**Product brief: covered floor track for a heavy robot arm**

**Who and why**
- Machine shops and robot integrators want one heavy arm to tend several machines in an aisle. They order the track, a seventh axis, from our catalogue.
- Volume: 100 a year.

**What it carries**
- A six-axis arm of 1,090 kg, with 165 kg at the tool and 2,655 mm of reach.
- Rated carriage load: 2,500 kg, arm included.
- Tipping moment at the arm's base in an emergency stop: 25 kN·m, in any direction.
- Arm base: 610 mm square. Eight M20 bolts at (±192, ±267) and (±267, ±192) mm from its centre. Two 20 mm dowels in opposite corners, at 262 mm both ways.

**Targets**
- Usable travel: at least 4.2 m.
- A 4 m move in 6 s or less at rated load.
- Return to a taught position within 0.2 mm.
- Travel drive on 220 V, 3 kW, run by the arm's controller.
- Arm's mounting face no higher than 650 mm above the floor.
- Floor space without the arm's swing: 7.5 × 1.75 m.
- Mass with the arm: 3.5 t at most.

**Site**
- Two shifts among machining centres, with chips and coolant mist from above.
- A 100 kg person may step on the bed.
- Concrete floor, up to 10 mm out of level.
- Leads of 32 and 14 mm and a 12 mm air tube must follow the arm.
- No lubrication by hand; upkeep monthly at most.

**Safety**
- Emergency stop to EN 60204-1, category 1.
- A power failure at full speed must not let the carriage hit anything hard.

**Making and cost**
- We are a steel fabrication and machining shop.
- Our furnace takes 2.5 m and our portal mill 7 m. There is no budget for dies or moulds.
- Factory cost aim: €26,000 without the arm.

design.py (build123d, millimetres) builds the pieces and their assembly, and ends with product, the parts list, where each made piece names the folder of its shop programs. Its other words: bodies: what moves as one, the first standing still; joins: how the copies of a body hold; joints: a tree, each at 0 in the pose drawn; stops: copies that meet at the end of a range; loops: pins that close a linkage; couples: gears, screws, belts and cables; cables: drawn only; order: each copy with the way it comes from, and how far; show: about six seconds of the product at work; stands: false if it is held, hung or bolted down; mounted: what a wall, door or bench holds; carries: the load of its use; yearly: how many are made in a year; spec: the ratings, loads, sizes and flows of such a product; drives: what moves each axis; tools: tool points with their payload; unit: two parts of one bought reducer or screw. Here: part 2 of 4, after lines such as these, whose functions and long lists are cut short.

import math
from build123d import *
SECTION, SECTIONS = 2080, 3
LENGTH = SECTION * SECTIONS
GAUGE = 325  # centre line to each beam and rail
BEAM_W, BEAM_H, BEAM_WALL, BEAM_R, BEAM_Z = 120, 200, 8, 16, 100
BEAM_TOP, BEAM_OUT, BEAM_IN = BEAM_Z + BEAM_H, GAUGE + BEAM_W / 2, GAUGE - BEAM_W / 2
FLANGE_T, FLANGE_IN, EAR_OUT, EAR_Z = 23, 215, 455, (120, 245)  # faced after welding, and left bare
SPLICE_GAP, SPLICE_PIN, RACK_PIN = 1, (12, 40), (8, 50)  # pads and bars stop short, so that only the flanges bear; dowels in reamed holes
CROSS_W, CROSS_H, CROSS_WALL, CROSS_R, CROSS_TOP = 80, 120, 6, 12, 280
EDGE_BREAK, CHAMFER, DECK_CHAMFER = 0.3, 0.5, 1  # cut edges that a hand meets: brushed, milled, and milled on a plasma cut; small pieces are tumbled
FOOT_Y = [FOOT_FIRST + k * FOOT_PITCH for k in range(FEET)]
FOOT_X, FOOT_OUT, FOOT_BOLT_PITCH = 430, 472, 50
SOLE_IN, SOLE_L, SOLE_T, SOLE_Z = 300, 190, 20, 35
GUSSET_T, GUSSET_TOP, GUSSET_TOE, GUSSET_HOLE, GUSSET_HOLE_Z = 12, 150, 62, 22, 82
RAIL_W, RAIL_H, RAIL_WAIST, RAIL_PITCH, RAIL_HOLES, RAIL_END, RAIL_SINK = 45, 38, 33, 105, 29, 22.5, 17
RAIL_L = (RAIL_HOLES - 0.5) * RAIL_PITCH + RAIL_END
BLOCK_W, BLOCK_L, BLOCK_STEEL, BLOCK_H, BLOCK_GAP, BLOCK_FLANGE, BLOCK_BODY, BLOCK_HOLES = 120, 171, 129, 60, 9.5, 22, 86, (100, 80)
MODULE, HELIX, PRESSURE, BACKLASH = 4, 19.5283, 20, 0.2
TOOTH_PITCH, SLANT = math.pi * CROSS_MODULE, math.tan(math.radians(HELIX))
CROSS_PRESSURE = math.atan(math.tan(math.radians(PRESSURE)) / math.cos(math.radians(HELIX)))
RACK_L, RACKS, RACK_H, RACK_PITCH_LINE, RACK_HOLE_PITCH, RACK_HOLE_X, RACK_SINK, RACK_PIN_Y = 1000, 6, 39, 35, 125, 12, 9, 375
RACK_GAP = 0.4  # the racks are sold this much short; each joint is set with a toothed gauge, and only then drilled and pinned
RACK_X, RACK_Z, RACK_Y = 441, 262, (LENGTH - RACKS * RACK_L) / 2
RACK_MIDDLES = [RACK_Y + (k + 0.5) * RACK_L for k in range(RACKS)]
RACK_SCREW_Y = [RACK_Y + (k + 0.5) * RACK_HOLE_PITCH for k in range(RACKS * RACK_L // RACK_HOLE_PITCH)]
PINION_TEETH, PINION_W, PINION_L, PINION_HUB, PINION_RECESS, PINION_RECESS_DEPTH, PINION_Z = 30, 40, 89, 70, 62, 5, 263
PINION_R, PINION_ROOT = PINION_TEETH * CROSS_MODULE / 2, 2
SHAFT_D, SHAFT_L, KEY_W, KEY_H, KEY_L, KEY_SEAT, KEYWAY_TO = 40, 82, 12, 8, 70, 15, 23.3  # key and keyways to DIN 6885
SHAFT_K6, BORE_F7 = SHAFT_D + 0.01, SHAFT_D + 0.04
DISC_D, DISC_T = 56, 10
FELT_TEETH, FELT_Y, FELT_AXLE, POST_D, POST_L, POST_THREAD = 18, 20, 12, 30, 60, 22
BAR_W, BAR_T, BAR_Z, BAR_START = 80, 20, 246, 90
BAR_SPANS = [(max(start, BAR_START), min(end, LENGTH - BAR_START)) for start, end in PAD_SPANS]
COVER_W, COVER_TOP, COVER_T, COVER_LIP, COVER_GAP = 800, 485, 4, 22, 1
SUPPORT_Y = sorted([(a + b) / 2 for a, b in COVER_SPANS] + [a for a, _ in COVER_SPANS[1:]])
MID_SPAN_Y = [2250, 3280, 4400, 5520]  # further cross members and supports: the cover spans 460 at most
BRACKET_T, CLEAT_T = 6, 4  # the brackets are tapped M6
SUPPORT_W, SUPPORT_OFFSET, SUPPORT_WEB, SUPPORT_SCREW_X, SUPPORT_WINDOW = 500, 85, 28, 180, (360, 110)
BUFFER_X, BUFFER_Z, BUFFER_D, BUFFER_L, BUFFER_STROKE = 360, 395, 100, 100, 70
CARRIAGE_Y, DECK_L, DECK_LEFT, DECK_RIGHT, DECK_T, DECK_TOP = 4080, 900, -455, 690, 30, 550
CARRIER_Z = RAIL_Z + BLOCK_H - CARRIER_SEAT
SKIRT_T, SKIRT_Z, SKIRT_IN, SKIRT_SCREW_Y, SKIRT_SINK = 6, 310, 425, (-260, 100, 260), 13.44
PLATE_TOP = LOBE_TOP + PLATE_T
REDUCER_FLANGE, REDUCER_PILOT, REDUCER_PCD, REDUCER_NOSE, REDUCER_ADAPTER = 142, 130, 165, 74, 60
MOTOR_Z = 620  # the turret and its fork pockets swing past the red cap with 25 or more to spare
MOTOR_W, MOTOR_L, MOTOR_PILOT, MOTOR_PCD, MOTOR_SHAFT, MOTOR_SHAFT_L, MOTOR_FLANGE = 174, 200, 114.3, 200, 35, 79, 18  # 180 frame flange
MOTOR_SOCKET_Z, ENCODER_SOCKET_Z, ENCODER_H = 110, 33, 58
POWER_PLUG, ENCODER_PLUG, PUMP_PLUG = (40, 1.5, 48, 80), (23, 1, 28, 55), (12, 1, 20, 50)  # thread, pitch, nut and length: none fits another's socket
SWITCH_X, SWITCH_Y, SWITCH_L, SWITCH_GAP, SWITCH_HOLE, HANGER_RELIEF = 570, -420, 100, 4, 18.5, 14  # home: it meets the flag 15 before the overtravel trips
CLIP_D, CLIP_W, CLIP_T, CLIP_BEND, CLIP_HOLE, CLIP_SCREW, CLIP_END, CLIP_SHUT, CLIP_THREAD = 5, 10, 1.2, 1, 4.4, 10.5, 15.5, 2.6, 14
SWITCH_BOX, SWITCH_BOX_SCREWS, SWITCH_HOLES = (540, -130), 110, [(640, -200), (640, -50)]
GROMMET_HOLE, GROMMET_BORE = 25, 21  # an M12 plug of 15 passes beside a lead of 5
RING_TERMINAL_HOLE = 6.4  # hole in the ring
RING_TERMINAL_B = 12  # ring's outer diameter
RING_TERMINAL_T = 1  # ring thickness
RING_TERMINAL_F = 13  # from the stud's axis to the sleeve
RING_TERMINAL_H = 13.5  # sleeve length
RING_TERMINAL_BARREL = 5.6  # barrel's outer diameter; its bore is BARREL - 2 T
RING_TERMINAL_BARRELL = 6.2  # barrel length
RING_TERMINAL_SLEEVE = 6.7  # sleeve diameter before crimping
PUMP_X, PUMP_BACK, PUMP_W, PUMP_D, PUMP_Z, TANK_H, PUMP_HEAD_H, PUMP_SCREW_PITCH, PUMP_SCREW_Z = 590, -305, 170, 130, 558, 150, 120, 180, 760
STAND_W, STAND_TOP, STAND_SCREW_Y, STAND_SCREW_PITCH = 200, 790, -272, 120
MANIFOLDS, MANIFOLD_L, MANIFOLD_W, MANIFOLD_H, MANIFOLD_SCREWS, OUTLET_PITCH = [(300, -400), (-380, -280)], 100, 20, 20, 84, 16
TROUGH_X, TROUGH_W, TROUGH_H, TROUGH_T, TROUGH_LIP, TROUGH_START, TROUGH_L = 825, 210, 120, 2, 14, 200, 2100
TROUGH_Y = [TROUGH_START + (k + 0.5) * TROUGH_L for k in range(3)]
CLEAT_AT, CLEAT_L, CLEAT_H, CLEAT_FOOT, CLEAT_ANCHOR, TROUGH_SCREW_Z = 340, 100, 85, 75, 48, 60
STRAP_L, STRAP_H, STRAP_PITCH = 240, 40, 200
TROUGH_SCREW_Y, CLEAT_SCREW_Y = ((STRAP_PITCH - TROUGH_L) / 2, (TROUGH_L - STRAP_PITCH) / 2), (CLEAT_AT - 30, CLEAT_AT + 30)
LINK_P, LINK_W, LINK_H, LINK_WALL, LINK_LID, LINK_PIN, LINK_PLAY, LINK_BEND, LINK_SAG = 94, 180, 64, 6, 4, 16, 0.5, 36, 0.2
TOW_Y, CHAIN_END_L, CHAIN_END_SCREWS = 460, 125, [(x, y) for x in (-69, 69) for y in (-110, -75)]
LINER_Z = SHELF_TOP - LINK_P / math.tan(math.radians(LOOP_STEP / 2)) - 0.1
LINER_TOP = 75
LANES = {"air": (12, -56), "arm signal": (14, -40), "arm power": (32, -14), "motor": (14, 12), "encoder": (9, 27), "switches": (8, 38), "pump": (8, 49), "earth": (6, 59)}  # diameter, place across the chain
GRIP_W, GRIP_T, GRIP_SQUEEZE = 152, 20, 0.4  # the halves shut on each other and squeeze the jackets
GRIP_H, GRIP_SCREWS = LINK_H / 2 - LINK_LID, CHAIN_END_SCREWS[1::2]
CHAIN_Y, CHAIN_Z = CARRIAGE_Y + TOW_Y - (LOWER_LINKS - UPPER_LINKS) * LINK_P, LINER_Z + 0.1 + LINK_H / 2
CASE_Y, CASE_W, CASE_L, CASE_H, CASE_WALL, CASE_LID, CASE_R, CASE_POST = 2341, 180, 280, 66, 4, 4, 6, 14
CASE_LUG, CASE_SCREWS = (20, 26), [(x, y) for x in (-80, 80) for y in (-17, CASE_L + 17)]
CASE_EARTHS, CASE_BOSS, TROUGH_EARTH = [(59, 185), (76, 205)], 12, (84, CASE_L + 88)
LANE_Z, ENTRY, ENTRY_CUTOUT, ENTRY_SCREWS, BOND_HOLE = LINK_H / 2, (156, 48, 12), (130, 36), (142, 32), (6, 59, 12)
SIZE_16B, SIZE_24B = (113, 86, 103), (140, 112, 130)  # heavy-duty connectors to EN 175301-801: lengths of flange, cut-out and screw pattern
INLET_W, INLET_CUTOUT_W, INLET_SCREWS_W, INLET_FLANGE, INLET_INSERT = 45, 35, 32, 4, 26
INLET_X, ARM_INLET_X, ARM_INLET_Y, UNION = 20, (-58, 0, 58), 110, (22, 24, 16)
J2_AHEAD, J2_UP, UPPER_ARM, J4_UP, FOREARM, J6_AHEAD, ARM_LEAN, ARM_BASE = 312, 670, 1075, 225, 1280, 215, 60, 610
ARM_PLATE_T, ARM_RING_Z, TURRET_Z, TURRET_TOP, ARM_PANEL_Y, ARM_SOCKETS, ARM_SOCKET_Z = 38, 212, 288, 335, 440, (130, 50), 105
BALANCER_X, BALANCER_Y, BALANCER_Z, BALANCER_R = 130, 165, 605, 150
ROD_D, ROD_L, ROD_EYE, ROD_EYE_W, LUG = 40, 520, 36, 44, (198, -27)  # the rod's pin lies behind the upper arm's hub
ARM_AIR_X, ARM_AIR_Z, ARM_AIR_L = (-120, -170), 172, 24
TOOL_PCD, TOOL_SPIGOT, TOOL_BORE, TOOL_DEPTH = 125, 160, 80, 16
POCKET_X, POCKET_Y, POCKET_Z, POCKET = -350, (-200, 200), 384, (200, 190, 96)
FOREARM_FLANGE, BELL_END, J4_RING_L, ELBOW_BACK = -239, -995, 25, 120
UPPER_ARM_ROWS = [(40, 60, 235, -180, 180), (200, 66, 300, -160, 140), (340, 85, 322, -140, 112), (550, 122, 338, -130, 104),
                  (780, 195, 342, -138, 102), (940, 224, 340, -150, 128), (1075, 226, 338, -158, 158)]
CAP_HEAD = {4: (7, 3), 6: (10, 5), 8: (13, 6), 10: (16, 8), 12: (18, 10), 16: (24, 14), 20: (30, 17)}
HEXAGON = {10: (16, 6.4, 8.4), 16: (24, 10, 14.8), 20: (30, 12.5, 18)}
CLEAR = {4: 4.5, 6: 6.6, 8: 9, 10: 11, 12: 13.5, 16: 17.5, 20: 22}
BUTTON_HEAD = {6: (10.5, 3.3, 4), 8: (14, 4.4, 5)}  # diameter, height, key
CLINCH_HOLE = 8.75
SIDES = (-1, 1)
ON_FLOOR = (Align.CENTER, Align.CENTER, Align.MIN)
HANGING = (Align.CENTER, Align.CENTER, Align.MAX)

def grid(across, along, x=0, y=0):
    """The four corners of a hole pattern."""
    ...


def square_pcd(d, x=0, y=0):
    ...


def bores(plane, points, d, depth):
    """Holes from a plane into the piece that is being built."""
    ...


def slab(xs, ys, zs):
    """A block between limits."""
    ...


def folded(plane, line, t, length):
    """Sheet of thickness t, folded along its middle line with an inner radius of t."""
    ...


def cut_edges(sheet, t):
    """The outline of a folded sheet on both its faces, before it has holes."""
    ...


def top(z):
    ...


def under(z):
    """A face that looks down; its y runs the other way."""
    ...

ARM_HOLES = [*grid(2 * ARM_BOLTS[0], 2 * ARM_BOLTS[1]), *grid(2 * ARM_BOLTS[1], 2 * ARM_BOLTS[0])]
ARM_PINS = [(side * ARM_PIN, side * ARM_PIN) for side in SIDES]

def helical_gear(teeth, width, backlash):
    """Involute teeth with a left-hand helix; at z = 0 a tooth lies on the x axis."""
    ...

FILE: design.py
def make_pinion():
    with BuildPart() as pinion:
        add(helical_gear(PINION_TEETH, PINION_W, BACKLASH))
        with Locations((0, 0, PINION_W)):
            Cylinder(PINION_HUB / 2, PINION_L - PINION_W, align=ON_FLOOR)
        fillet(pinion.edges().filter_by(GeomType.CIRCLE).group_by(SortBy.RADIUS)[0].sort_by(Axis.Z)[0], PINION_ROOT)
        bores(top(PINION_L), [(0, 0)], BORE_F7, PINION_L)
        chamfer(pinion.edges().group_by(Axis.Z)[-1], 1)
        bores(under(0), [(0, 0)], PINION_RECESS, PINION_RECESS_DEPTH)
        add(slab((0, KEYWAY_TO), (-KEY_W / 2, KEY_W / 2), (0, PINION_L)), mode=Mode.SUBTRACT)
    return pinion.part


def make_end_disc():
    """Draws the pinion against the shaft's collar."""
    with BuildPart() as disc:
        Cylinder(DISC_D / 2, DISC_T, align=ON_FLOOR)
        chamfer(disc.edges().filter_by(GeomType.CIRCLE), 1)
        bores(top(DISC_T), [(0, 0)], CLEAR[16], DISC_T)
    return disc.part


def make_felt_post():
    """Hangs under the carrier and takes the felt pinion's axle."""
    with BuildPart() as post:
        Cylinder(POST_D / 2, POST_L, align=HANGING)
        chamfer(post.edges().filter_by(GeomType.CIRCLE), 1)
        bores(top(0), [(0, 0)], 8.5, POST_L)
        for end in (top(0), under(-POST_L)):
            bores(end, [(0, 0)], 10, POST_THREAD)
    return post.part


# ---------------------------------------------------------------- trough
def trough_line(side):
    return [(side * x, z) for x, z in ((TROUGH_LIP, TROUGH_T / 2), (TROUGH_T / 2, TROUGH_T / 2), (TROUGH_T / 2, TROUGH_H - TROUGH_T / 2), (TROUGH_LIP, TROUGH_H - TROUGH_T / 2))]


TROUGH_HOLES = [(y, TROUGH_SCREW_Z) for y in TROUGH_SCREW_Y + CLEAT_SCREW_Y]


def trough_side(side):
    with BuildPart() as wall:
        add(folded(Plane.XZ, trough_line(side), TROUGH_T, TROUGH_L - COVER_GAP))
        chamfer(cut_edges(wall, TROUGH_T), EDGE_BREAK)
        with Locations((0, CLEAT_AT)):  # notch for the cleat
            Box(2 * TROUGH_LIP, CLEAT_L + 4, 10, align=ON_FLOOR, mode=Mode.SUBTRACT)
        bores(Plane.YZ.offset(TROUGH_T), TROUGH_HOLES, CLEAR[6], 2 * TROUGH_T)
    return wall.part


def make_left_trough_side():
    return trough_side(-1)


def make_right_trough_side():
    return trough_side(1)


LINER_LINE = [(side * (TROUGH_W - TROUGH_T) / 2, z) for side, z in ((-1, LINER_TOP - LINER_Z), (-1, -TROUGH_T / 2), (1, -TROUGH_T / 2), (1, LINER_TOP - LINER_Z))]
LINER_FLOOR_HOLES = [(x, CHAIN_Y + y) for x, y in CHAIN_END_SCREWS] + [(x, CASE_Y + y) for x, y in CASE_SCREWS + [TROUGH_EARTH]]


def make_trough_floor():
    with BuildPart() as floor:
        add(folded(Plane.XZ, LINER_LINE, TROUGH_T, TROUGH_L - COVER_GAP))
        chamfer(cut_edges(floor, TROUGH_T), EDGE_BREAK)
        bores(Plane.YZ.offset(TROUGH_W / 2), [(y, z - LINER_Z) for y, z in TROUGH_HOLES], CLEAR[6], TROUGH_W)
    return floor.part


def make_anchor_floor():
    """The middle floor, which takes the chain's fixed end, the inlet box and the trough's earth screw."""
    with BuildPart() as floor:
        add(make_trough_floor())
        bores(top(0), [(x, y - TROUGH_Y[1]) for x, y in LINER_FLOOR_HOLES], CLINCH_HOLE, TROUGH_T)
    return floor.part


def make_trough_strap():
    """Keeps two lengths of trough in line, and carries the earth from one to the next"""
    with BuildPart() as strap:
        with BuildSketch():
            RectangleRounded(STRAP_L, STRAP_H, 5)
        extrude(amount=CLEAT_T)
        bores(top(CLEAT_T), [(side * STRAP_PITCH / 2, 0) for side in SIDES], CLEAR[6], CLEAT_T)
    return strap.part


CLEAT_LINE = [(CLEAT_T / 2, CLEAT_H), (CLEAT_T / 2, CLEAT_T / 2), (CLEAT_FOOT, CLEAT_T / 2)]


def make_trough_cleat():
    with BuildPart() as cleat:
        add(folded(Plane.XZ, CLEAT_LINE, CLEAT_T, CLEAT_L))
        bores(top(CLEAT_T), [(CLEAT_ANCHOR, 0)], CLEAR[10], CLEAT_T)
        bores(Plane.YZ.offset(CLEAT_T), [(y - CLEAT_AT, TROUGH_SCREW_Z) for y in CLEAT_SCREW_Y], CLEAR[6], CLEAT_T)
    return cleat.part


def make_cable_clamp():
    """Half of the strain relief in each end of the chain; y = 0 is its split"""
    with BuildPart() as clamp:
        with BuildSketch():
            Rectangle(GRIP_W, GRIP_H, align=(Align.CENTER, Align.MAX))
            for d, lane in LANES.values():
                with Locations((lane, GRIP_SQUEEZE / 2)):
                    Circle(d / 2, mode=Mode.SUBTRACT)
        extrude(amount=GRIP_T)
        bores(Plane.XZ.offset(GRIP_H), [(x, GRIP_T / 2) for x, _ in GRIP_SCREWS], CLEAR[6], GRIP_H)
    return clamp.part


# ---------------------------------------------------------------- bought: fasteners
def socket(z, key, depth):
    with BuildSketch(top(z)) as hexagon:
        RegularPolygon(key / 2, 6, major_radius=False)
    return Solid.extrude(hexagon.face(), (0, 0, -depth))


def make_cap_screw(d, length):
    head, key = CAP_HEAD[d]
    with BuildPart() as screw:
        Cylinder(head / 2, d, align=ON_FLOOR)
        chamfer(screw.edges().group_by(Axis.Z)[-1], d / 10)
        Cylinder(d / 2, length, align=HANGING)
        add(socket(d, key, d / 2), mode=Mode.SUBTRACT)
    return screw.part


def make_button_screw(d, length):
    """ISO 7380"""
    head, height, key = BUTTON_HEAD[d]
    crown, rim = (0.4 * d, height), (head / 2, d / 12)
    with BuildPart() as screw:
        with BuildSketch(Plane.XZ):
            with BuildLine():
                Polyline(crown, (0, height), (0, -length), (d / 2, -length), (d / 2, 0), (head / 2, 0), rim)
                RadiusArc(rim, crown, -d)
            make_face()
        revolve(axis=Axis.Z)
        add(socket(height, key, d / 3), mode=Mode.SUBTRACT)
    return screw.part


def make_countersunk_screw():
    """ISO 10642, M6 x 16"""
    with BuildPart() as screw:
        Cone(3, SKIRT_SINK / 2, SKIRT_SINK / 2 - 3, align=HANGING)
        Cylinder(3, 16, align=HANGING)
        add(socket(0, 4, 2.5), mode=Mode.SUBTRACT)
    return screw.part


def hexagon(flats, height):
    with BuildPart() as prism:
        with BuildSketch() as outline:
            RegularPolygon(flats / 2, 6, major_radius=False)
        extrude(outline.sketch, amount=height)
    return prism.part


def make_hex_screw(d, length):
    with BuildPart() as screw:
        add(hexagon(*HEXAGON[d][:2]))
        Cylinder(d / 2, length, align=HANGING)
    return screw.part


def make_nut(d, flats=None, height=None):
    flats, height = flats or HEXAGON[d][0], height or HEXAGON[d][2]
    with BuildPart() as nut:
        add(hexagon(flats, height))
        bores(top(height), [(0, 0)], d, height)
    return nut.part


def make_flange_nut():
    """DIN 6923, M6; the teeth under its flange bite through the paint, and stay undrawn"""
    with BuildPart() as nut:
        add(hexagon(10, 6))
        Cylinder(7.1, 1.1, align=ON_FLOOR)
        bores(top(6), [(0, 0)], 6, 6)
    return nut.part


def make_dome_nut():
    """DIN 1587, M16"""
    with BuildPart() as nut:
        add(hexagon(24, 12.8))
        Cylinder(11.4, 32, align=ON_FLOOR)
        fillet(nut.edges().group_by(Axis.Z)[-1], 11)
        bores(under(0), [(0, 0)], 16, 19.2)
    return nut.part


def make_clinch_nut():
    with BuildPart() as nut:
        Cylinder(5.5, 4, align=ON_FLOOR)
        Cylinder(CLINCH_HOLE / 2, 0.9, align=HANGING)
        bores(top(4), [(0, 0)], 6, 5)
    return nut.part


def make_washer(bore, outside, t):
    with BuildPart() as washer:
        Cylinder(outside / 2, t, align=ON_FLOOR)
        bores(top(t), [(0, 0)], bore, t)
    return washer.part


def make_pin(d, length):
    """A dowel; also the part of a floor anchor that stands out of the concrete."""
    with BuildPart() as pin:
        Cylinder(d / 2, length, align=ON_FLOOR)
        chamfer(pin.edges().filter_by(GeomType.CIRCLE), d / 10)
    return pin.part


def make_key():
    with BuildPart() as key:
        with BuildSketch():
            SlotOverall(KEY_L, KEY_W)
        extrude(amount=KEY_H)
        chamfer(key.faces().filter_by(Axis.Z).edges(), 0.5)
    return key.part


def make_ring_terminal_terminal():
    with BuildPart() as terminal:
        with BuildSketch():
            Circle(RING_TERMINAL_B / 2)
            with Locations((RING_TERMINAL_F / 2 - 0.1, 0)):
                Rectangle(RING_TERMINAL_F - 0.2, 0.85 * RING_TERMINAL_BARREL)  # the neck, which runs into the barrel
            Circle(RING_TERMINAL_HOLE / 2, mode=Mode.SUBTRACT)
        extrude(amount=RING_TERMINAL_T)
        with BuildSketch(Plane.YZ.offset(RING_TERMINAL_F - 0.8)):
            with Locations((0, RING_TERMINAL_BARREL / 2)):
                Circle(RING_TERMINAL_BARREL / 2)
                Circle(RING_TERMINAL_BARREL / 2 - RING_TERMINAL_T, mode=Mode.SUBTRACT)
        extrude(amount=RING_TERMINAL_BARRELL)
    return terminal.part


def make_ring_terminal_sleeve():
    with BuildPart() as sleeve:
        with BuildSketch(Plane.YZ.offset(RING_TERMINAL_F)):
            with Locations((0, RING_TERMINAL_BARREL / 2)):
                Circle(RING_TERMINAL_SLEEVE / 2)
                Circle(RING_TERMINAL_BARREL / 2 + 0.03, mode=Mode.SUBTRACT)
        extrude(amount=RING_TERMINAL_H)
        fillet(sleeve.edges().filter_by(GeomType.CIRCLE).group_by(Axis.X)[-1].sort_by(SortBy.RADIUS)[-1], 0.2)
    return sleeve.part


# ---------------------------------------------------------------- bought: guides, rack, buffers
def rail_section(play):
    w, n, h = RAIL_W / 2 + play, RAIL_WAIST / 2 + play, RAIL_H
    half = [(w, 0), (w, 0.42 * h), (n, 0.56 * h), (n, 0.68 * h), (w, 0.82 * h), (w, h - 2 + play), (w - 2, h + play)]
    with BuildSketch(Plane.XZ) as section:
        Polygon(*half, *[(-x, z) for x, z in half[::-1]], align=None)
    return section.sketch


def make_rail():
    """Runs along y from its butt joint."""
    holes = [(0, (k + 0.5) * RAIL_PITCH) for k in range(RAIL_HOLES)]
    with BuildPart() as rail:
        extrude(rail_section(0), amount=RAIL_L, dir=(0, 1, 0))
        with Locations([(x, y, RAIL_H) for x, y in holes]):
            CounterBoreHole(7, 10, RAIL_SINK, RAIL_H)
    return rail.part


def make_rail_cap():
    """Pressed into a screw's hole, flush, so that the wipers stay tight."""
    with BuildPart() as cap:
        Cylinder(10.02, RAIL_SINK - 12, align=ON_FLOOR)
    return cap.part


def make_block():
    with BuildPart() as block:
        with Locations((0, 0, BLOCK_GAP)):
            Box(BLOCK_BODY, BLOCK_STEEL, BLOCK_H - BLOCK_GAP, align=ON_FLOOR)
            Box(BLOCK_BODY - 2, BLOCK_L, BLOCK_H - BLOCK_GAP - 2, align=ON_FLOOR)  # end caps and wipers
        with Locations((0, 0, BLOCK_H)):
            Box(BLOCK_W, BLOCK_STEEL, BLOCK_FLANGE, align=HANGING)
        extrude(rail_section(0.05), amount=BLOCK_L, both=True, mode=Mode.SUBTRACT)
        bores(top(BLOCK_H), grid(*BLOCK_HOLES), 12, BLOCK_FLANGE)
    return block.part


def make_rack():
    """Teeth toward +x, with a right-hand helix; both ends are cut along a gap."""
    teeth = round(RACK_L / TOOTH_PITCH)
    pitch, lean = RACK_L / teeth, math.tan(CROSS_PRESSURE)
    root, start = RACK_PITCH_LINE - 1.25 * MODULE, -RACK_L / 2 - RACK_H / 2 * SLANT
    foot, crest = pitch / 4 + 1.25 * MODULE * lean, pitch / 4 - MODULE * lean
    edge = [(x, start + (k + 0.5) * pitch + y) for k in range(teeth) for x, y in ((root, -foot), (RACK_H, -crest), (RACK_H, crest), (root, foot))]
    first, last = start + RACK_GAP / 2, start + RACK_L - RACK_GAP / 2
    with BuildPart() as rack:
        with BuildSketch():
            Polygon((0, first), (root, first), *edge, (root, last), (0, last), align=None)
        extrude(amount=RACK_H * math.hypot(1, SLANT), dir=Vector(0, SLANT, 1).normalized())
        with Locations([(RACK_HOLE_X, y - RACK_MIDDLES[0], RACK_H) for y in RACK_SCREW_Y if y < RACK_Y + RACK_L]):
            CounterBoreHole(5, 7.5, RACK_SINK, RACK_H)
        bores(top(RACK_H), [(RACK_HOLE_X, side * RACK_PIN_Y) for side in SIDES], RACK_PIN[0], RACK_H)
    return rack.part


BUFFER_STUD = 36


def make_buffer():
    with BuildPart() as buffer:
        Cylinder(BUFFER_D / 2, BUFFER_L, align=ON_FLOOR)
        fillet(buffer.edges().group_by(Axis.Z)[-1], 8)
        Cylinder(8, BUFFER_STUD, align=HANGING)
    return buffer.part


# ---------------------------------------------------------------- bought: reducer and motor
REDUCER_H = MOTOR_Z - PLATE_TOP
COLLAR_Z = PINION_Z + PINION_L - PLATE_TOP
KEY_Z, SHAFT_THREAD, STAGE_Z, BEARING_SEAT = COLLAR_Z - SHAFT_L / 2, 36, 70, 60
HUB_R, HUB_TOP, HUB_SLIT, CLAMP_X, CLAMP_SEAT, CLAMP_Z = 42, REDUCER_H - 12, 2, -27, 12, REDUCER_H - 30


def square_flange(w, corner, z, h):
    with BuildPart() as flange:
        with Locations((0, 0, z)):
            Box(w, w, h, align=ON_FLOOR)
        chamfer(flange.edges().filter_by(Axis.Z), corner)
    return flange.part


def make_reducer_housing():
    """Its long nose holds the output bearings; z = 0 is its mounting face."""
    with BuildPart() as housing:
        Cylinder(REDUCER_PILOT / 2 - 0.02, REDUCER_NOSE, align=HANGING)
        chamfer(housing.edges().group_by(Axis.Z)[0], 1)
        add(square_flange(REDUCER_FLANGE, 6, 0, 20))
        Cylinder(REDUCER_FLANGE / 2 - 1, REDUCER_H, align=ON_FLOOR)
        add(square_flange(MOTOR_W, 6, REDUCER_H - REDUCER_ADAPTER, REDUCER_ADAPTER))
        bores(top(REDUCER_H), [(0, 0)], MOTOR_PILOT, 6)
        bores(top(REDUCER_H), [(0, 0)], 100.1, REDUCER_H)
        bores(top(0), [(0, 0)], BEARING_SEAT + 0.1, REDUCER_NOSE)
        bores(top(REDUCER_H), square_pcd(MOTOR_PCD), 12, 25)
        bores(under(0), square_pcd(REDUCER_PCD), 10, 20)
        bores(Plane.ZX.offset(MOTOR_W / 2), [(CLAMP_Z, CLAMP_X)], 16, MOTOR_W / 2)  # the key reaches the clamp screw here
    return housing.part


def make_reducer_plug():
    with BuildPart() as plug:
        Cylinder(10.5, 3, align=ON_FLOOR)
        Cylinder(8, 10, align=HANGING)
        add(socket(3, 8, 7), mode=Mode.SUBTRACT)
    return plug.part


def make_reducer_output():
    """Planet carrier and shaft."""
    with BuildPart() as shaft:
        with Locations((0, 0, 0.1)):
            Cylinder(50, STAGE_Z - 0.2, align=ON_FLOOR)
        with Locations((0, 0, COLLAR_Z)):
            Cylinder(BEARING_SEAT / 2, 1 - COLLAR_Z, align=ON_FLOOR)
            Cylinder(SHAFT_K6 / 2, SHAFT_L, align=HANGING)
        chamfer(shaft.edges().group_by(Axis.Z)[0], 1)
        with BuildSketch(Plane.YZ.offset(KEY_SEAT)):
            with Locations((0, KEY_Z)):
                SlotOverall(KEY_L, KEY_W, rotation=90)
        extrude(amount=KEY_H, mode=Mode.SUBTRACT)
        bores(under(COLLAR_Z - SHAFT_L), [(0, 0)], 16, SHAFT_THREAD)
    return shaft.part


def make_reducer_input():
    """First stage and clamping hub."""
    with BuildPart() as hub:
        with Locations((0, 0, STAGE_Z)):
            Cylinder(50, 35, align=ON_FLOOR)
            Cylinder(HUB_R, HUB_TOP - STAGE_Z, align=ON_FLOOR)
        bores(top(REDUCER_H), [(0, 0)], MOTOR_SHAFT, MOTOR_SHAFT_L + 2)
        add(slab((-HUB_R, 0), (-HUB_SLIT / 2, HUB_SLIT / 2), (REDUCER_H - MOTOR_SHAFT_L, HUB_TOP)), mode=Mode.SUBTRACT)
        for d, depth in ((14, HUB_R - CLAMP_SEAT), (CLEAR[8], HUB_R), (8, 2 * HUB_R)):
            bores(Plane.ZX.offset(HUB_R), [(CLAMP_Z, CLAMP_X)], d, depth)
    return hub.part


SOCKET_L, PLUG_THREAD = 16, 12
MOTOR_CORE = (25, MOTOR_L - 60)


def make_motor_case():
    """Stator and brake, with one socket for both."""
    with BuildPart() as case:
        add(square_flange(MOTOR_W, 6, 0, MOTOR_FLANGE))
        add(square_flange(MOTOR_W, 46, 0, MOTOR_L))
        Cylinder(MOTOR_PILOT / 2 - 0.02, 3, align=HANGING)
        with Locations(Plane.YZ.offset(MOTOR_W / 2).location * Pos(0, MOTOR_SOCKET_Z)):
            Cylinder(POWER_PLUG[0] / 2, SOCKET_L, align=ON_FLOOR)
        bores(top(MOTOR_L), [(0, 0)], 100, MOTOR_L - MOTOR_CORE[0] + 0.1)
        bores(top(MOTOR_L), [(0, 0)], MOTOR_SHAFT + 0.1, MOTOR_L + 3)
        bores(top(MOTOR_FLANGE), square_pcd(MOTOR_PCD), CLEAR[12], MOTOR_FLANGE)
    return case.part


def make_motor_rotor():
    with BuildPart() as rotor:
        with Locations((0, 0, -MOTOR_SHAFT_L)):
            Cylinder(MOTOR_SHAFT / 2, MOTOR_SHAFT_L + MOTOR_L - 0.1, align=ON_FLOOR)
        with Locations((0, 0, MOTOR_CORE[0])):
            Cylinder(49, MOTOR_CORE[1] - MOTOR_CORE[0], align=ON_FLOOR)
        with Locations((0, 0, MOTOR_L - 30)):  # brake disc
            Cylinder(49, 8, align=ON_FLOOR)
    return rotor.part


def make_encoder_cap():
    with BuildPart() as cap:
        add(square_flange(MOTOR_W - 8, 46, 0, 16))
        Cylinder(43, ENCODER_H, align=ON_FLOOR)
        fillet(cap.edges().group_by(Axis.Z)[-1], 5)
        with Locations(Plane.YZ.offset(40).location * Pos(0, ENCODER_SOCKET_Z)):
            Cylinder(ENCODER_PLUG[0] / 2, SOCKET_L + 4, align=ON_FLOOR)
    return cap.part


def make_plug(d, _, nut, length):
    """Keyed round plug; its nut screws onto the socket."""
    with BuildPart() as plug:
        Cylinder(nut / 2, 0.4 * length, align=ON_FLOOR)
        Cylinder(nut / 2 - 2, length, align=ON_FLOOR)
        chamfer(plug.edges().group_by(Axis.Z)[-1], 2)
        bores(under(0), [(0, 0)], d, PLUG_THREAD)
    return plug.part


# ---------------------------------------------------------------- bought: oiling and switches
AXLE_COLLAR = CARRIER_Z - POST_L - PINION_Z - PINION_W - 0.2


def make_felt_axle():
    with BuildPart() as axle:
        Cylinder(5, 15, align=ON_FLOOR)
        Cylinder(12, AXLE_COLLAR, align=HANGING)
        Cylinder(FELT_AXLE / 2, AXLE_COLLAR + PINION_W + 1, align=HANGING)
        with Locations((0, 0, -AXLE_COLLAR - PINION_W - 0.4)):
            Cylinder(12, 3, align=HANGING)
    return axle.part


def make_felt_pinion():
    with BuildPart() as felt:
        add(helical_gear(FELT_TEETH, PINION_W, 0.3))
        bores(top(PINION_W), [(0, 0)], FELT_AXLE + 0.1, PINION_W)
    return felt.part


def make_pump_tank():
    """Two litres; y = 0 is the pump's back."""
    with BuildPart() as tank:
        with BuildSketch():
            with Locations((0, -PUMP_D / 2 - 2)):
                RectangleRounded(PUMP_W, PUMP_D - 4, 15)
        extrude(amount=TANK_H)
        fillet(tank.edges().group_by(Axis.Z)[0], 8)
        offset(amount=-3, openings=tank.faces().sort_by(Axis.Z)[-1])
    return tank.part


PUMP_SOCKET = (40, 0, 100)


def make_pump_head():
    """Lid, timer, gauge, filler cap and the gear pump that hangs in the tank; z = 0 is the tank's rim."""
    with BuildPart() as head:
        add(slab((-STAND_W / 2, STAND_W / 2), (-PUMP_D - 4, 0), (0, 14)))
        add(slab((-80, 80), (-PUMP_D + 22, 0), (0, PUMP_HEAD_H)))
        fillet(head.edges().group_by(Axis.Z)[-1], 6)
        add(slab((-STAND_W / 2, STAND_W / 2), (-6, 0), (0, 70)))
        bores(Plane.XZ.offset(6), [(side * PUMP_SCREW_PITCH / 2, PUMP_SCREW_Z - PUMP_Z - TANK_H) for side in SIDES], CLEAR[6], 6)
        add(slab((-66, -6), (-PUMP_D + 19, -PUMP_D + 22), (40, 105)))
        with Locations(Plane.XZ.offset(PUMP_D - 22).location * Pos(40, 62)):
            Cylinder(24, 14, align=ON_FLOOR)
        bores(Plane.XZ.offset(PUMP_D - 8), [(40, 62)], 40, 2)
        with Locations((-50, -PUMP_D + 9, 14)):
            Cylinder(11, 14, align=ON_FLOOR)
        with Locations((-30, -65), (35, -65)):
            Cylinder(14, TANK_H - 20, align=HANGING)
        with Locations(Plane(PUMP_SOCKET, z_dir=(0, 1, 0))):
            Cylinder(PUMP_PLUG[0] / 2, SOCKET_L, align=ON_FLOOR)
    return head.part


OUTLET_H = 16


def outlets(count):
    return [(k - (count - 1) / 2) * OUTLET_PITCH for k in range(count)]

def make_manifold(count):
    """Metering outlets in a row: one for each block of its side, and on the right one for the felt pinion."""
    with BuildPart() as manifold:
        Box(MANIFOLD_L, MANIFOLD_W, MANIFOLD_H, align=ON_FLOOR)
        with Locations([(x, 0, MANIFOLD_H) for x in outlets(count)]):
            add(hexagon(10, OUTLET_H))
        bores(top(MANIFOLD_H), [(side * MANIFOLD_SCREWS / 2, 0) for side in SIDES], CLEAR[6], MANIFOLD_H)
    return manifold.part


def make_switch():
    """Inductive, M18 x 1; it senses at z = 0."""
    with BuildPart() as switch:
        Cylinder(9, SWITCH_L, align=ON_FLOOR)
        chamfer(switch.edges().filter_by(GeomType.CIRCLE), 1)
    return switch.part


BOX_PORTS, BOX_H, BOX_PORT_H = (-36, -12, 12, 36), 20, 30


def make_switch_box():
    """Four keyed M12 ports with their plugs, on one trunk lead."""
    with BuildPart() as box:
        with BuildSketch():
            RectangleRounded(36, SWITCH_BOX_SCREWS + 20, 6)
        extrude(amount=BOX_H)
        with Locations([(0, y, BOX_H) for y in BOX_PORTS]):
            Cylinder(7.5, BOX_PORT_H, align=ON_FLOOR)
        bores(top(BOX_H), [(0, side * SWITCH_BOX_SCREWS / 2) for side in SIDES], CLEAR[6], BOX_H)
    return box.part


def make_lead_clip():
    """A nylon P-clip, drawn shut; the lead runs along y."""
    r, b = CLIP_D / 2 + CLIP_T / 2, CLIP_BEND + CLIP_T / 2
    axis, leg = r + CLIP_T / 2, CLIP_SHUT - CLIP_T / 2
    fall = math.degrees(math.asin((axis - leg - b) / (r + b)))
    root = (r + b) * math.cos(math.radians(fall))
    with BuildPart() as clip:
        with BuildLine(Plane.XZ) as path:
            Line((CLIP_END, CLIP_T / 2), (0, CLIP_T / 2))
            CenterArc((0, axis), r, -90, -270 - fall)
            CenterArc((root, leg + b), b, 180 - fall, 90 + fall)
            Line((root, leg), (CLIP_END, leg))
        with BuildSketch(Plane((CLIP_END, 0, CLIP_T / 2), x_dir=(0, 1, 0), z_dir=(-1, 0, 0))) as band:
            Rectangle(CLIP_W, CLIP_T)
        sweep(band.sketch, path=path.line)
        bores(top(CLIP_SHUT), [(CLIP_SCREW, 0)], CLIP_HOLE, CLIP_SHUT)
        fillet(clip.edges().filter_by(Axis.Z).group_by(Axis.X)[-1], 0.4 * CLIP_W)
    return clip.part


def make_grommet():
    """Lines a hole in the deck; the switches' plugs pass through it"""
    with BuildPart() as grommet:
        Cylinder(GROMMET_HOLE / 2 + 3, 3, align=ON_FLOOR)
        Cylinder(GROMMET_HOLE / 2 + 0.3, DECK_T, align=HANGING)
        bores(top(3), [(0, 0)], GROMMET_BORE, DECK_T + 3)
    return grommet.part


# ---------------------------------------------------------------- bought: the inlet box
LID_SCREWS, LID_THREAD = grid(CASE_W - CASE_POST, CASE_L - CASE_POST, 0, CASE_L / 2), 12
INLET_HOLES, ENTRY_HOLES = grid(SIZE_16B[2], INLET_SCREWS_W, INLET_X, LANE_Z), grid(*ENTRY_SCREWS, 0, LANE_Z)
ARM_INLET_HOLES = [point for x in ARM_INLET_X for point in grid(INLET_SCREWS_W, SIZE_24B[2], x, ARM_INLET_Y)]
AIR_X, BOSS_TOP = LANES["air"][1], CASE_WALL + CASE_BOSS


def case_block(h):
    with BuildPart() as block:
        with BuildSketch() as outline:
            RectangleRounded(CASE_W, CASE_L, CASE_R, align=(Align.CENTER, Align.MIN))
        extrude(outline.sketch, amount=h)
    return block.part


def make_inlet_box():
    """Its supplier cuts the openings; its lugs and its lid's screws lie outside the seal."""
    inner, wall = CASE_W / 2 - CASE_WALL, Plane.XZ.offset(CASE_WALL - CASE_L)
    with BuildPart() as box:
        add(case_block(CASE_H))
        add(slab((-inner, inner), (CASE_POST, CASE_L - CASE_POST), (CASE_WALL, CASE_H)), mode=Mode.SUBTRACT)
        add(slab((CASE_POST - CASE_W / 2, CASE_W / 2 - CASE_POST), (CASE_WALL, CASE_L - CASE_WALL), (CASE_WALL, CASE_H)), mode=Mode.SUBTRACT)
        with Locations([(side * (CASE_W - CASE_LUG[0]) / 2, end) for side in SIDES for end in (0, CASE_L)]):
            Box(CASE_LUG[0], 2 * CASE_LUG[1], CASE_WALL, align=ON_FLOOR)
        with Locations(CASE_EARTHS):
            Cylinder(7, BOSS_TOP, align=ON_FLOOR)
        with Locations((INLET_X, 0, LANE_Z)):
            Box(SIZE_16B[1], 2 * CASE_WALL, INLET_CUTOUT_W, mode=Mode.SUBTRACT)
        with Locations((0, CASE_L, LANE_Z)):
            Box(ENTRY_CUTOUT[0], 2 * CASE_WALL, ENTRY_CUTOUT[1], mode=Mode.SUBTRACT)
        bores(Plane.XZ, INLET_HOLES, 4, CASE_WALL)
        bores(Plane.XZ, [(AIR_X, LANE_Z)], UNION[0], CASE_WALL)
        bores(wall, ENTRY_HOLES, 4, CASE_WALL)
        bores(top(CASE_H), LID_SCREWS, 4, LID_THREAD)
        bores(top(BOSS_TOP), CASE_EARTHS, 6, CASE_BOSS)
        bores(top(CASE_WALL), CASE_SCREWS, CLEAR[6], CASE_WALL)
    return box.part


def make_inlet_lid():
    """The seal that is foamed into its rim stays undrawn"""
    with BuildPart() as lid:
        add(case_block(CASE_LID))
        with Locations([(x, ARM_INLET_Y) for x in ARM_INLET_X]):
            Box(INLET_CUTOUT_W, SIZE_24B[1], CASE_LID, align=ON_FLOOR, mode=Mode.SUBTRACT)
        bores(top(CASE_LID), ARM_INLET_HOLES, 4, CASE_LID)
        bores(top(CASE_LID), LID_SCREWS, CLEAR[4], CASE_LID)
    return lid.part


def make_inlet(flange, cutout, screws):
    """z = 0 lies on the box; the contact modules reach into it."""
    with BuildPart() as inlet:
        with BuildSketch():
            RectangleRounded(flange, INLET_W, 3)
        extrude(amount=INLET_FLANGE)
        with BuildSketch():
            RectangleRounded(cutout + 8, INLET_W - 2, 5)
        extrude(amount=27)
        with Locations((0, 0, 27)):
            Box(cutout, INLET_CUTOUT_W, 12, align=HANGING, mode=Mode.SUBTRACT)
        Box(cutout - 1, INLET_CUTOUT_W - 1, INLET_INSERT, align=HANGING)
        bores(top(INLET_FLANGE), grid(screws, INLET_SCREWS_W), CLEAR[4], INLET_FLANGE)
    return inlet.part


def make_cable_entry():
    """A split frame; its rubber inserts seal on each jacket. y = 0 lies on the box."""
    w, h, t = ENTRY
    with BuildPart() as entry:
        with BuildSketch(Plane.XZ):
            RectangleRounded(w, h, 4)
            for d, x, z in [*[(d, x, 0) for d, x in LANES.values()], BOND_HOLE, *[(CLEAR[4], x, z) for x, z in grid(*ENTRY_SCREWS)]]:
                with Locations((x, z)):
                    Circle(d / 2, mode=Mode.SUBTRACT)
        extrude(amount=-t)
    return entry.part


def make_air_union():
    """Screws into the box's wall, and takes a tube from each side."""
    d, flats, length = UNION
    with BuildPart() as union:
        add(hexagon(flats, 6))
        Cylinder(d / 2 - 1, length, align=ON_FLOOR)
        Cylinder(d / 2, length, align=HANGING)
        bores(top(length), [(0, 0)], LANES["air"][0], 2 * length)
    return union.part


# ---------------------------------------------------------------- bought: energy chain
LINK_R, OUTER_CHEEK = LINK_H / 2, LINK_W / 2 - LINK_WALL
INNER_CHEEK = OUTER_CHEEK - LINK_PLAY - LINK_WALL
LID_X, MITRE = INNER_CHEEK - LINK_PLAY, LINK_R * math.tan(math.radians(LINK_BEND / 2)) + 0.1


def cheeks(x, hinge, root, pin):
    """Two side plates, from their root to a round end with a pin or an eye."""
    plates = []
    for side in SIDES:
        with BuildPart() as plate:
            with BuildSketch(Plane.YZ.offset(side * x)) as outline:
                with Locations(((hinge + root) / 2, 0)):
                    Rectangle(abs(hinge - root), LINK_H)
                with Locations((hinge, 0)):
                    Circle(LINK_R)
                    if not pin:
                        Circle(LINK_PIN / 2 + 0.15, mode=Mode.SUBTRACT)
            extrude(outline.sketch, amount=side * LINK_WALL)
            if pin:
                with Locations(Plane.YZ.offset(side * (x + LINK_WALL)).location * Pos(hinge, 0)):
                    Cylinder(LINK_PIN / 2, 2 * LINK_WALL)
        plates.append(plate.part)
    return plates


def make_chain_link():
    """The outer lids butt when the chain is straight, the inner ones when it is fully bent; a tongue closes the gap."""
    web = (LINK_R + 5, LINK_P - LINK_R - 5)
    with BuildPart() as link:
        add(slab((-LINK_W / 2, LINK_W / 2), web, (-LINK_R, LINK_R)))
        add(slab((-INNER_CHEEK, INNER_CHEEK), web, (LINK_LID - LINK_R, LINK_R - LINK_LID)), mode=Mode.SUBTRACT)
        add(cheeks(OUTER_CHEEK, 0, web[0], pin=False))
        add(cheeks(INNER_CHEEK, LINK_P, web[1], pin=True))
        add(slab((-LID_X, LID_X), (0.1, LINK_P - 0.1), (-LINK_R, LINK_LID - LINK_R)))
        add(slab((-LID_X, LID_X), (MITRE, LINK_P - MITRE), (LINK_R - LINK_LID, LINK_R)))
        with BuildSketch(Plane.YZ):
            with Locations((LINK_P, 0)):
                Polygon((-18, 29), (-18, 22), (11, 22), (12, 24), (0, 27), (-12, 25), (-12, 29), align=None)
        extrude(amount=LID_X, both=True)
        bores(top(LINK_R), [(side * (LID_X - 10), LINK_P / 2) for side in SIDES], 8, LINK_LID / 2)  # a screwdriver opens the lid here
    return link.part


def chain_end(x, pin, reach):
    root = -LINK_R - 5
    with BuildPart() as end:
        add(slab((-LINK_W / 2, LINK_W / 2), (-CHAIN_END_L, root), (-LINK_R, LINK_R)))
        add(slab((-INNER_CHEEK, INNER_CHEEK), (-CHAIN_END_L, root), (LINK_LID - LINK_R, LINK_R)), mode=Mode.SUBTRACT)
        add(cheeks(x, 0, root, pin))
        add(slab((-LID_X, LID_X), (-CHAIN_END_L, -reach), (-LINK_R, LINK_LID - LINK_R)))
        bores(top(0), CHAIN_END_SCREWS, CLEAR[6], LINK_R)
    return end.part


def make_chain_fixed_end():
    return chain_end(INNER_CHEEK, True, 0.1)


def make_chain_moving_end():
    return chain_end(OUTER_CHEEK, False, LINK_R + 5)


# ---------------------------------------------------------------- bought: the arm, from outside; it faces -y
def barrel(r, x0, x1, y=0, z=0, edge=0):
    """A drum about an axis along x."""
    drum = Solid.make_cylinder(r, x1 - x0, Plane((x0, y, z), x_dir=(0, 1, 0), z_dir=(1, 0, 0)))
    return drum.fillet(edge, drum.edges().filter_by(GeomType.CIRCLE)) if edge else drum


def turned(profile, x=0, z=0):
    """A body about an axis along y, from points (radius, y)."""
    outline = Wire.make_polygon([(x + r, y, z) for r, y in [(0, profile[0][1]), *profile, (0, profile[-1][1])]])
    return Solid.revolve(Face(outline), 360, Axis((x, 0, z), (0, 1, 0)))


def cheek(x0, x1, outline, r):
    """A cast wall across x, from points (y, z), with its corners rounded."""
    with BuildPart() as wall:
        with BuildSketch(Plane.YZ.offset(x0)) as section:
            Polygon(*outline, align=None)
            fillet(section.vertices(), r)
        extrude(section.sketch, amount=x1 - x0, dir=(1, 0, 0))
    return wall.part


def rounded_slab(xs, ys, zs, r):
    block = slab(xs, ys, zs)
    return block.fillet(r, block.edges())


def make_arm_base():
    with BuildPart() as base:
        add(square_flange(ARM_BASE, 15, 0, ARM_PLATE_T))
        with BuildSketch(Plane.XZ):
            with BuildLine():
                Polyline((222, ARM_RING_Z), (0, ARM_RING_Z), (0, ARM_PLATE_T), (290, ARM_PLATE_T))
                ThreePointArc((290, ARM_PLATE_T), (245, 120), (222, ARM_RING_Z))
            make_face()
        revolve(axis=Axis.Z)
        with PolarLocations(0, 4, 45):
            add(cheek(-22, 22, [(200, 20), (345, 20), (335, 55), (215, 200), (200, 200)], 6))
        add(rounded_slab((-225, 225), (190, ARM_PANEL_Y), (8, 200), 10))
        with Locations([Plane.XZ.offset(-ARM_PANEL_Y).location * Pos(x, ARM_SOCKET_Z) for x in (-120, -170)]):  # spare sockets
            Box(34, 70, 24, align=HANGING)
        with Locations([Plane.XZ.offset(-ARM_PANEL_Y).location * Pos(x, ARM_AIR_Z) for x in ARM_AIR_X]):  # push-in air inlets
            Cylinder(12, ARM_AIR_L, align=HANGING)
        bores(Plane.ZX.offset(ARM_PANEL_Y + ARM_AIR_L), [(ARM_AIR_Z, x) for x in ARM_AIR_X], LANES["air"][0], ARM_AIR_L)
        add(slab((-70, 5), (ARM_PANEL_Y, ARM_PANEL_Y + 3), (65, 145)))  # blanking plate
        for side in SIDES:  # seams of the connector panel, and tapped holes beside it
            add(slab(sorted((side * 223, side * 225)), (ARM_PANEL_Y - 32, ARM_PANEL_Y - 30), (8, 200)), mode=Mode.SUBTRACT)
            bores(Plane((side * 225, 0, 0), x_dir=(0, 1, 0), z_dir=(side, 0, 0)), [(ARM_PANEL_Y - 60, side * z) for z in (85, 140)], 10, 15)
        bores(top(ARM_PLATE_T + 180), ARM_HOLES, 44, 180)
        bores(top(ARM_PLATE_T), ARM_HOLES, 24, ARM_PLATE_T)
        bores(under(0), [(x, -y) for x, y in ARM_PINS], 20.05, 26)
        bores(top(ARM_RING_Z), [(0, 0)], 360, ARM_RING_Z - 40)
    return base.part


ARM_PLUG_L = 70


def make_arm_plug():
    with BuildPart() as plug:
        add(rounded_slab((-22, 22), (0, ARM_PLUG_L), (-55, 55), 6))
    return plug.part


def make_arm_ring(r, length):
    """The black rim of a joint's reducer."""
    with BuildPart() as ring:
        Cylinder(r, length, align=ON_FLOOR)
    return ring.part


J2_FACE, J2_RING, J3_FACE, J3_RING, J2_MOTOR_X = 39, 20, 200, 24, -100
YOKE_X = [BALANCER_X + side * (BALANCER_R + 8) for side in SIDES]


def make_arm_turret():
    with BuildPart() as turret:
        with Locations((0, 0, TURRET_Z)):
            Cylinder(275, TURRET_TOP - TURRET_Z, align=ON_FLOOR)
        add(rounded_slab((-130, 90), (-400, 0), (TURRET_Z + 12, TURRET_TOP + 22), 12))
        add(rounded_slab((150, 405), (-330, 200), (TURRET_Z + 12, TURRET_TOP + 10), 12))
        for y in POCKET_Y:  # pads for the fork pockets
            add(rounded_slab((POCKET_X + POCKET[0] / 2, -100), (y - 70, y + 70), (TURRET_Z + 22, 392), 8))
        # the pedestal of the second axis
        for z, xs, ys in ((TURRET_TOP - 10, (-125, 85), (-395, -60)), (450, (-92, 42), (-410, -110)), (J2_UP, (-85, 30), (-470, -150))):
            with BuildSketch(top(z)):
                with Locations((sum(xs) / 2, sum(ys) / 2)):
                    RectangleRounded(xs[1] - xs[0], ys[1] - ys[0], 25)
        loft()
        add(barrel(190, -70, J2_FACE, -J2_AHEAD, J2_UP, 14))
        add(barrel(165, J2_MOTOR_X, 0, -J2_AHEAD, J2_UP, 20))
        for x in (-62, 22):  # ribs down its front
            add(cheek(x, x + 16, [(-425, 320), (-380, 320), (-380, 570), (-492, 570)], 6))
        add(rounded_slab((-62, 38), (-495, -440), (520, 545), 6))
        add(rounded_slab((-35, 15), (-430, -370), (365, 430), 14), mode=Mode.SUBTRACT)
        add(rounded_slab((-40, 36), (-230, -150), (800, 905), 8))  # stop of the second axis
        # the balancer's yoke
        for x0, x1 in ((YOKE_X[0] - 42, YOKE_X[0]), (YOKE_X[1], YOKE_X[1] + 42)):
            add(cheek(x0, x1, [(-30, TURRET_Z + 20), (195, TURRET_Z + 20), (250, 440), (215, BALANCER_Z), (115, BALANCER_Z), (50, 500)], 10))
            add(barrel(62, x0 - 4, x1 + 4, BALANCER_Y, BALANCER_Z, 6))
        add(barrel(30.05, YOKE_X[0] - 33, YOKE_X[1] + 33, BALANCER_Y, BALANCER_Z), mode=Mode.SUBTRACT)
        add(cheek(372, 400, [(-325, TURRET_TOP), (60, TURRET_TOP), (60, 430), (-150, 420), (-315, 475)], 10))  # cable guard
        add(rounded_slab((390, 406), (-95, -10), (358, 398), 3))  # tapped pads
        add(rounded_slab((YOKE_X[1] + 30, YOKE_X[1] + 48), (75, 110), (400, 470), 3))
        bores(Plane.YZ.offset(406), [(-75, 378), (-30, 378)], 10, 15)
        bores(Plane.YZ.offset(YOKE_X[1] + 48), [(92, 416), (92, 454)], 10, 15)
        add(rounded_slab((165, 215), (150, 225), (TURRET_Z + 8, 385), 5))  # clamp of the motors' harness
        add(slab((-280, -101), (-120, 95), (TURRET_TOP, 545)), mode=Mode.SUBTRACT)  # seat of the first motor
        add(barrel(195, J2_FACE, 120, -J2_AHEAD, J2_UP), mode=Mode.SUBTRACT)
    return turret.part


def make_arm_balancer():
    """From its trunnions. Its springs stay undrawn."""
    with BuildPart() as can:
        add(turned([(45, -215), (BALANCER_R - 6, -95), (BALANCER_R - 6, 165), (BALANCER_R, 170), (BALANCER_R, 280)]))
        fillet(can.edges().filter_by(GeomType.CIRCLE).group_by(Axis.Y)[-1], 40)
        add(turned([(85, 275), (85, 285), (80, 290)]))
        with Locations(Pos(0, 190, 0) * Rot(0, 125, 0) * Pos(0, 0, BALANCER_R - 10)):  # lifting boss
            Cone(28, 16, 32, align=ON_FLOOR)
        add(barrel(48, -BALANCER_R - 3.9, BALANCER_R + 3.9))
        add(barrel(30, -BALANCER_R - 40, BALANCER_R + 40))
        add(turned([(ROD_D / 2 + 0.05, -220), (ROD_D / 2 + 0.05, 260)]), mode=Mode.SUBTRACT)
    return can.part


def make_arm_balancer_rod():
    """From its eye."""
    with BuildPart() as rod:
        add(barrel(ROD_EYE, -ROD_EYE_W / 2, ROD_EYE_W / 2))
        add(turned([(ROD_D / 2, 0), (ROD_D / 2, ROD_L)]))
        add(barrel(20.05, -ROD_EYE_W, ROD_EYE_W), mode=Mode.SUBTRACT)
    return rod.part


def make_fork_pocket():
    length, w, h = POCKET
    with BuildPart() as pocket:
        with BuildSketch(Plane.XZ):
            RectangleRounded(length, h, 14)
            RectangleRounded(length - 14, h - 14, 8, mode=Mode.SUBTRACT)
        extrude(amount=w / 2, both=True)
        with BuildSketch(Plane.YZ):
            SlotOverall(w - 60, h - 46)
        extrude(amount=-length, mode=Mode.SUBTRACT)
    return pocket.part


def make_arm_motor(w, length):
    with BuildPart() as motor:
        add(square_flange(w, w / 20, 0, w / 8))
        add(square_flange(w - 6, w / 6, 0, length))
        add(slab((-w / 4, w / 4), (-w * 0.7, 0), (length * 0.55, length * 0.85)))  # power socket
    return motor.part


def make_arm_motor_cap(w):
    with BuildPart() as cap:
        Cylinder(w * 0.38, w * 0.08, align=ON_FLOOR)
        Cylinder(w * 0.28, w * 0.2, align=ON_FLOOR)
        fillet(cap.edges().group_by(Axis.Z)[-1], w / 25)
    return cap.part


J2_WELL, J3_WELL, ARM_SIDE, CABLE_LID_X = 195, 315, 342, 392


def make_upper_arm():
    """Along z from the second axis."""
    with BuildPart() as arm:
        for z, x0, x1, y0, y1 in UPPER_ARM_ROWS:
            with BuildSketch(top(z)):
                with Locations(((x0 + x1) / 2, (y0 + y1) / 2)):
                    RectangleRounded(x1 - x0, y1 - y0, 24)
        loft()
        add(barrel(192, J2_FACE + J2_RING, 290, edge=10))
        add(barrel(168, J3_FACE + J3_RING, ARM_SIDE, z=UPPER_ARM, edge=10))
        with BuildSketch(Plane.XZ):  # the lower hub's rim falls away toward its tip
            Polygon((205, -200), (420, -200), (420, 300), (335, 300), (225, 20), align=None)
        extrude(amount=250, both=True, mode=Mode.SUBTRACT)
        add(barrel(195, 0, J2_FACE + J2_RING), mode=Mode.SUBTRACT)
        add(barrel(170, 0, J3_FACE + J3_RING, z=UPPER_ARM), mode=Mode.SUBTRACT)
        add(barrel(45, BALANCER_X - 58, BALANCER_X + 58, *LUG, 6))  # fork and pin of the balancer's rod
        add(slab((BALANCER_X - ROD_EYE_W / 2 - 0.1, BALANCER_X + ROD_EYE_W / 2 + 0.1), (LUG[0] - 45, LUG[0] + 50), (-140, 110)), mode=Mode.SUBTRACT)
        add(barrel(20, BALANCER_X - 50, BALANCER_X + 50, *LUG))
        add(barrel(160, J2_WELL, 420), mode=Mode.SUBTRACT)
        add(barrel(135, J3_WELL, 420, z=UPPER_ARM), mode=Mode.SUBTRACT)
        add(barrel(55, J3_WELL - 25, 420, z=UPPER_ARM), mode=Mode.SUBTRACT)
        add(rounded_slab((300, CABLE_LID_X - 2), (-100, 70), (435, 655), 6))  # cable duct and its lid
        add(cheek(CABLE_LID_X - 5, CABLE_LID_X, [(-105, 430), (75, 430), (75, 660), (-105, 660)], 14))
        for z in (270, 850):  # cable clamps
            add(rounded_slab((280, 395), (-70, 40), (z - 20, z + 20), 5))
        for y, z in ((-105, 340), (-108, 400), (-112, 730), (72, 730), (76, 830)):  # tapped bosses
            add(barrel(17, 300, 347, y, z))
            bores(Plane.YZ.offset(347), [(y, z)], 12, 16)
    return arm.part


def make_arm_elbow():
    """From the third axis; the forearm is bolted to its front."""
    with BuildPart() as elbow:
        add(barrel(165, 0, J3_FACE, edge=12))
        add(turned([(138, FOREARM_FLANGE), (150, FOREARM_FLANGE + 12), (150, ELBOW_BACK - 12), (138, ELBOW_BACK)], z=J4_UP))
        add(cheek(-30, 185, [(-225, 20), (-120, -110), (90, -60), (110, 240), (-225, 240)], 30))
        add(rounded_slab((-120, 45), (-232, -110), (-112, 110), 14))
        add(rounded_slab((-112, -40), (-252, -200), (-95, 45), 10))  # battery box
        add(turned([(13, -258), (13, -240)], -68, -40))  # its knob
        bores(Plane.XZ.offset(232), [(15, -70)], 24, 20)
        add(rounded_slab((60, 172), (-215, -60), (230, 332), 20))
        add(rounded_slab((150, 262), (-232, -190), (178, 222), 6))  # cable clamp
        add(slab((-200, 0), (-89, 89), (-125, 89)), mode=Mode.SUBTRACT)  # seats of the motors
        add(slab((-60, 60), (ELBOW_BACK, 200), (100, 220)), mode=Mode.SUBTRACT)
    return elbow.part


def make_forearm():
    with BuildPart() as forearm:
        add(turned([(122, BELL_END), (122, BELL_END + 150), (74, BELL_END + 215), (74, FOREARM_FLANGE - 260), (84, FOREARM_FLANGE - 130),
                    (108, FOREARM_FLANGE - 26), (142, FOREARM_FLANGE - 26), (142, FOREARM_FLANGE)]))
        fillet([e for e in forearm.edges().filter_by(GeomType.CIRCLE) if BELL_END + 1 < e.center().Y < FOREARM_FLANGE - 30], 40)
    return forearm.part


WRIST_BACK, HEAD_X, FLANGE_L = FOREARM + BELL_END - J4_RING_L, (-104, 88), 62
WRIST_LIDS, WRIST_LID_T = [(-160, -1, 90), (126, 1, 78)], 4  # face, side and radius of the gear covers


def make_wrist_fork():
    """From the wrist's centre."""
    with BuildPart() as fork:
        add(turned([(100, WRIST_BACK - 55), (120, WRIST_BACK - 35), (120, WRIST_BACK)]))
        for x0, x1, r in ((-160, HEAD_X[0] - 2, 105), (HEAD_X[1] + 2, 126, 92)):
            with BuildSketch(Plane.YZ.offset(x0)):
                with BuildLine():
                    Polyline((0, r), (WRIST_BACK - 12, 58), (WRIST_BACK - 12, -58), (0, -r))
                    ThreePointArc((0, -r), (-r, 0), (0, r))
                make_face()
            side = extrude(amount=x1 - x0, dir=(1, 0, 0), mode=Mode.PRIVATE)
            add(side.solid().fillet(12, side.faces().sort_by(Axis.X)[0 if x0 < 0 else -1].edges()))
        for x, side, r in WRIST_LIDS:
            add(barrel(r, *sorted((x - side, x + side * WRIST_LID_T))))
        add(barrel(45.05, HEAD_X[0] - 26, HEAD_X[1] + 26), mode=Mode.SUBTRACT)
    return fork.part


def make_wrist_head():
    with BuildPart() as head:
        add(barrel(95, *HEAD_X, edge=12))
        add(barrel(45, HEAD_X[0] - 25.9, HEAD_X[1] + 25.9))
        add(turned([(80, FLANGE_L - J6_AHEAD), (88, FLANGE_L - J6_AHEAD + 10), (88, -108), (62, -90), (62, 0)]))
    return head.part


TOOL_GRID = [(TOOL_PCD / 2 * math.cos(k * math.pi / 6), TOOL_PCD / 2 * math.sin(k * math.pi / 6)) for k in range(12)]
TOOL_TAPPED = [point for k, point in enumerate(TOOL_GRID) if k % 6]


def make_tool_flange():
    """ISO 9409-1-125-6-M10: ten M10 and two dowel holes of 10 H7 at 30 degrees hold the standard's six and one."""
    with BuildPart() as flange:
        Cylinder(83, FLANGE_L - 10, align=ON_FLOOR)
        Cylinder(TOOL_SPIGOT / 2, FLANGE_L, align=ON_FLOOR)
        chamfer(flange.edges().group_by(Axis.Z)[-1], 1)
        bores(top(FLANGE_L), [(0, 0)], TOOL_BORE, 10)
        bores(top(FLANGE_L), TOOL_GRID, 10, TOOL_DEPTH)
    return flange.part


def make_arm_screw_head(d):
    head, key = CAP_HEAD[d]
    with BuildPart() as screw:
        Cylinder(head / 2, d, align=ON_FLOOR)
        add(socket(d, key, d / 2), mode=Mode.SUBTRACT)
    return screw.part


# ---------------------------------------------------------------- where the copies stand
UP, DOWN, LEFT, RIGHT, FRONT, REAR = (0, 0, 1), (0, 0, -1), (-1, 0, 0), (1, 0, 0), (0, -1, 0), (0, 1, 0)
ALONG, HALF_TURN = Rot(0, 0, 90), Rot(0, 0, 180)
CARRIAGE = Pos(0, CARRIAGE_Y, 0)
ENDS = [Location(), Pos(0, LENGTH, 0) * HALF_TURN]


def at(x, y, z, out=UP):
    """A place whose z points out of the work."""
    return Plane((x, y, z), x_dir=REAR if out[0] else RIGHT, z_dir=out).location


def on_carriage(points, z, out=UP):
    return [at(x, CARRIAGE_Y + y, z, out) for x, y in points]


def handed(side):
    return Location() if side > 0 else HALF_TURN


def upright(side, x, y, z, t):
    """A plate across the bed, centred on y, with its x pointing outward."""
    return Pos(side * x, y, z) * handed(side) * at(0, t / 2, 0, FRONT)


def above(places, z):
    return [place * Pos(0, 0, z) for place in places]


MIDDLES = [(k + 0.5) * SECTION for k in range(SECTIONS)]
CROSS_Y = sorted(FOOT_Y + MID_SPAN_Y + [y + SUPPORT_OFFSET for y in SUPPORT_Y])
FEET_AT = [Pos(side * FOOT_X, y, 0) * handed(side) for y in FOOT_Y for side in SIDES]
BEAMS = [Pos(side * GAUGE, y, BEAM_Z + BEAM_H / 2) * ALONG for y in MIDDLES for side in SIDES]
CROSS_MEMBERS = [Pos(0, y, CROSS_TOP - CROSS_H / 2) for y in CROSS_Y]
FLANGES = [upright(side, GAUGE, y + way * (SECTION - FLANGE_T) / 2, BEAM_Z, FLANGE_T) for y in MIDDLES for way in SIDES for side in SIDES]
PADS = [[Pos(side * GAUGE, y, BEAM_TOP) * ALONG for side in SIDES] for y in MIDDLES]
BARS = [Pos(BEAM_OUT + BAR_W / 2, (a + b) / 2, BAR_Z) * ALONG for a, b in BAR_SPANS]
GUSSETS = [upright(side, FOOT_X, y + way * (SOLE_L + GUSSET_T) / 2, SOLE_Z, GUSSET_T) for y in FOOT_Y for side in SIDES for way in SIDES]
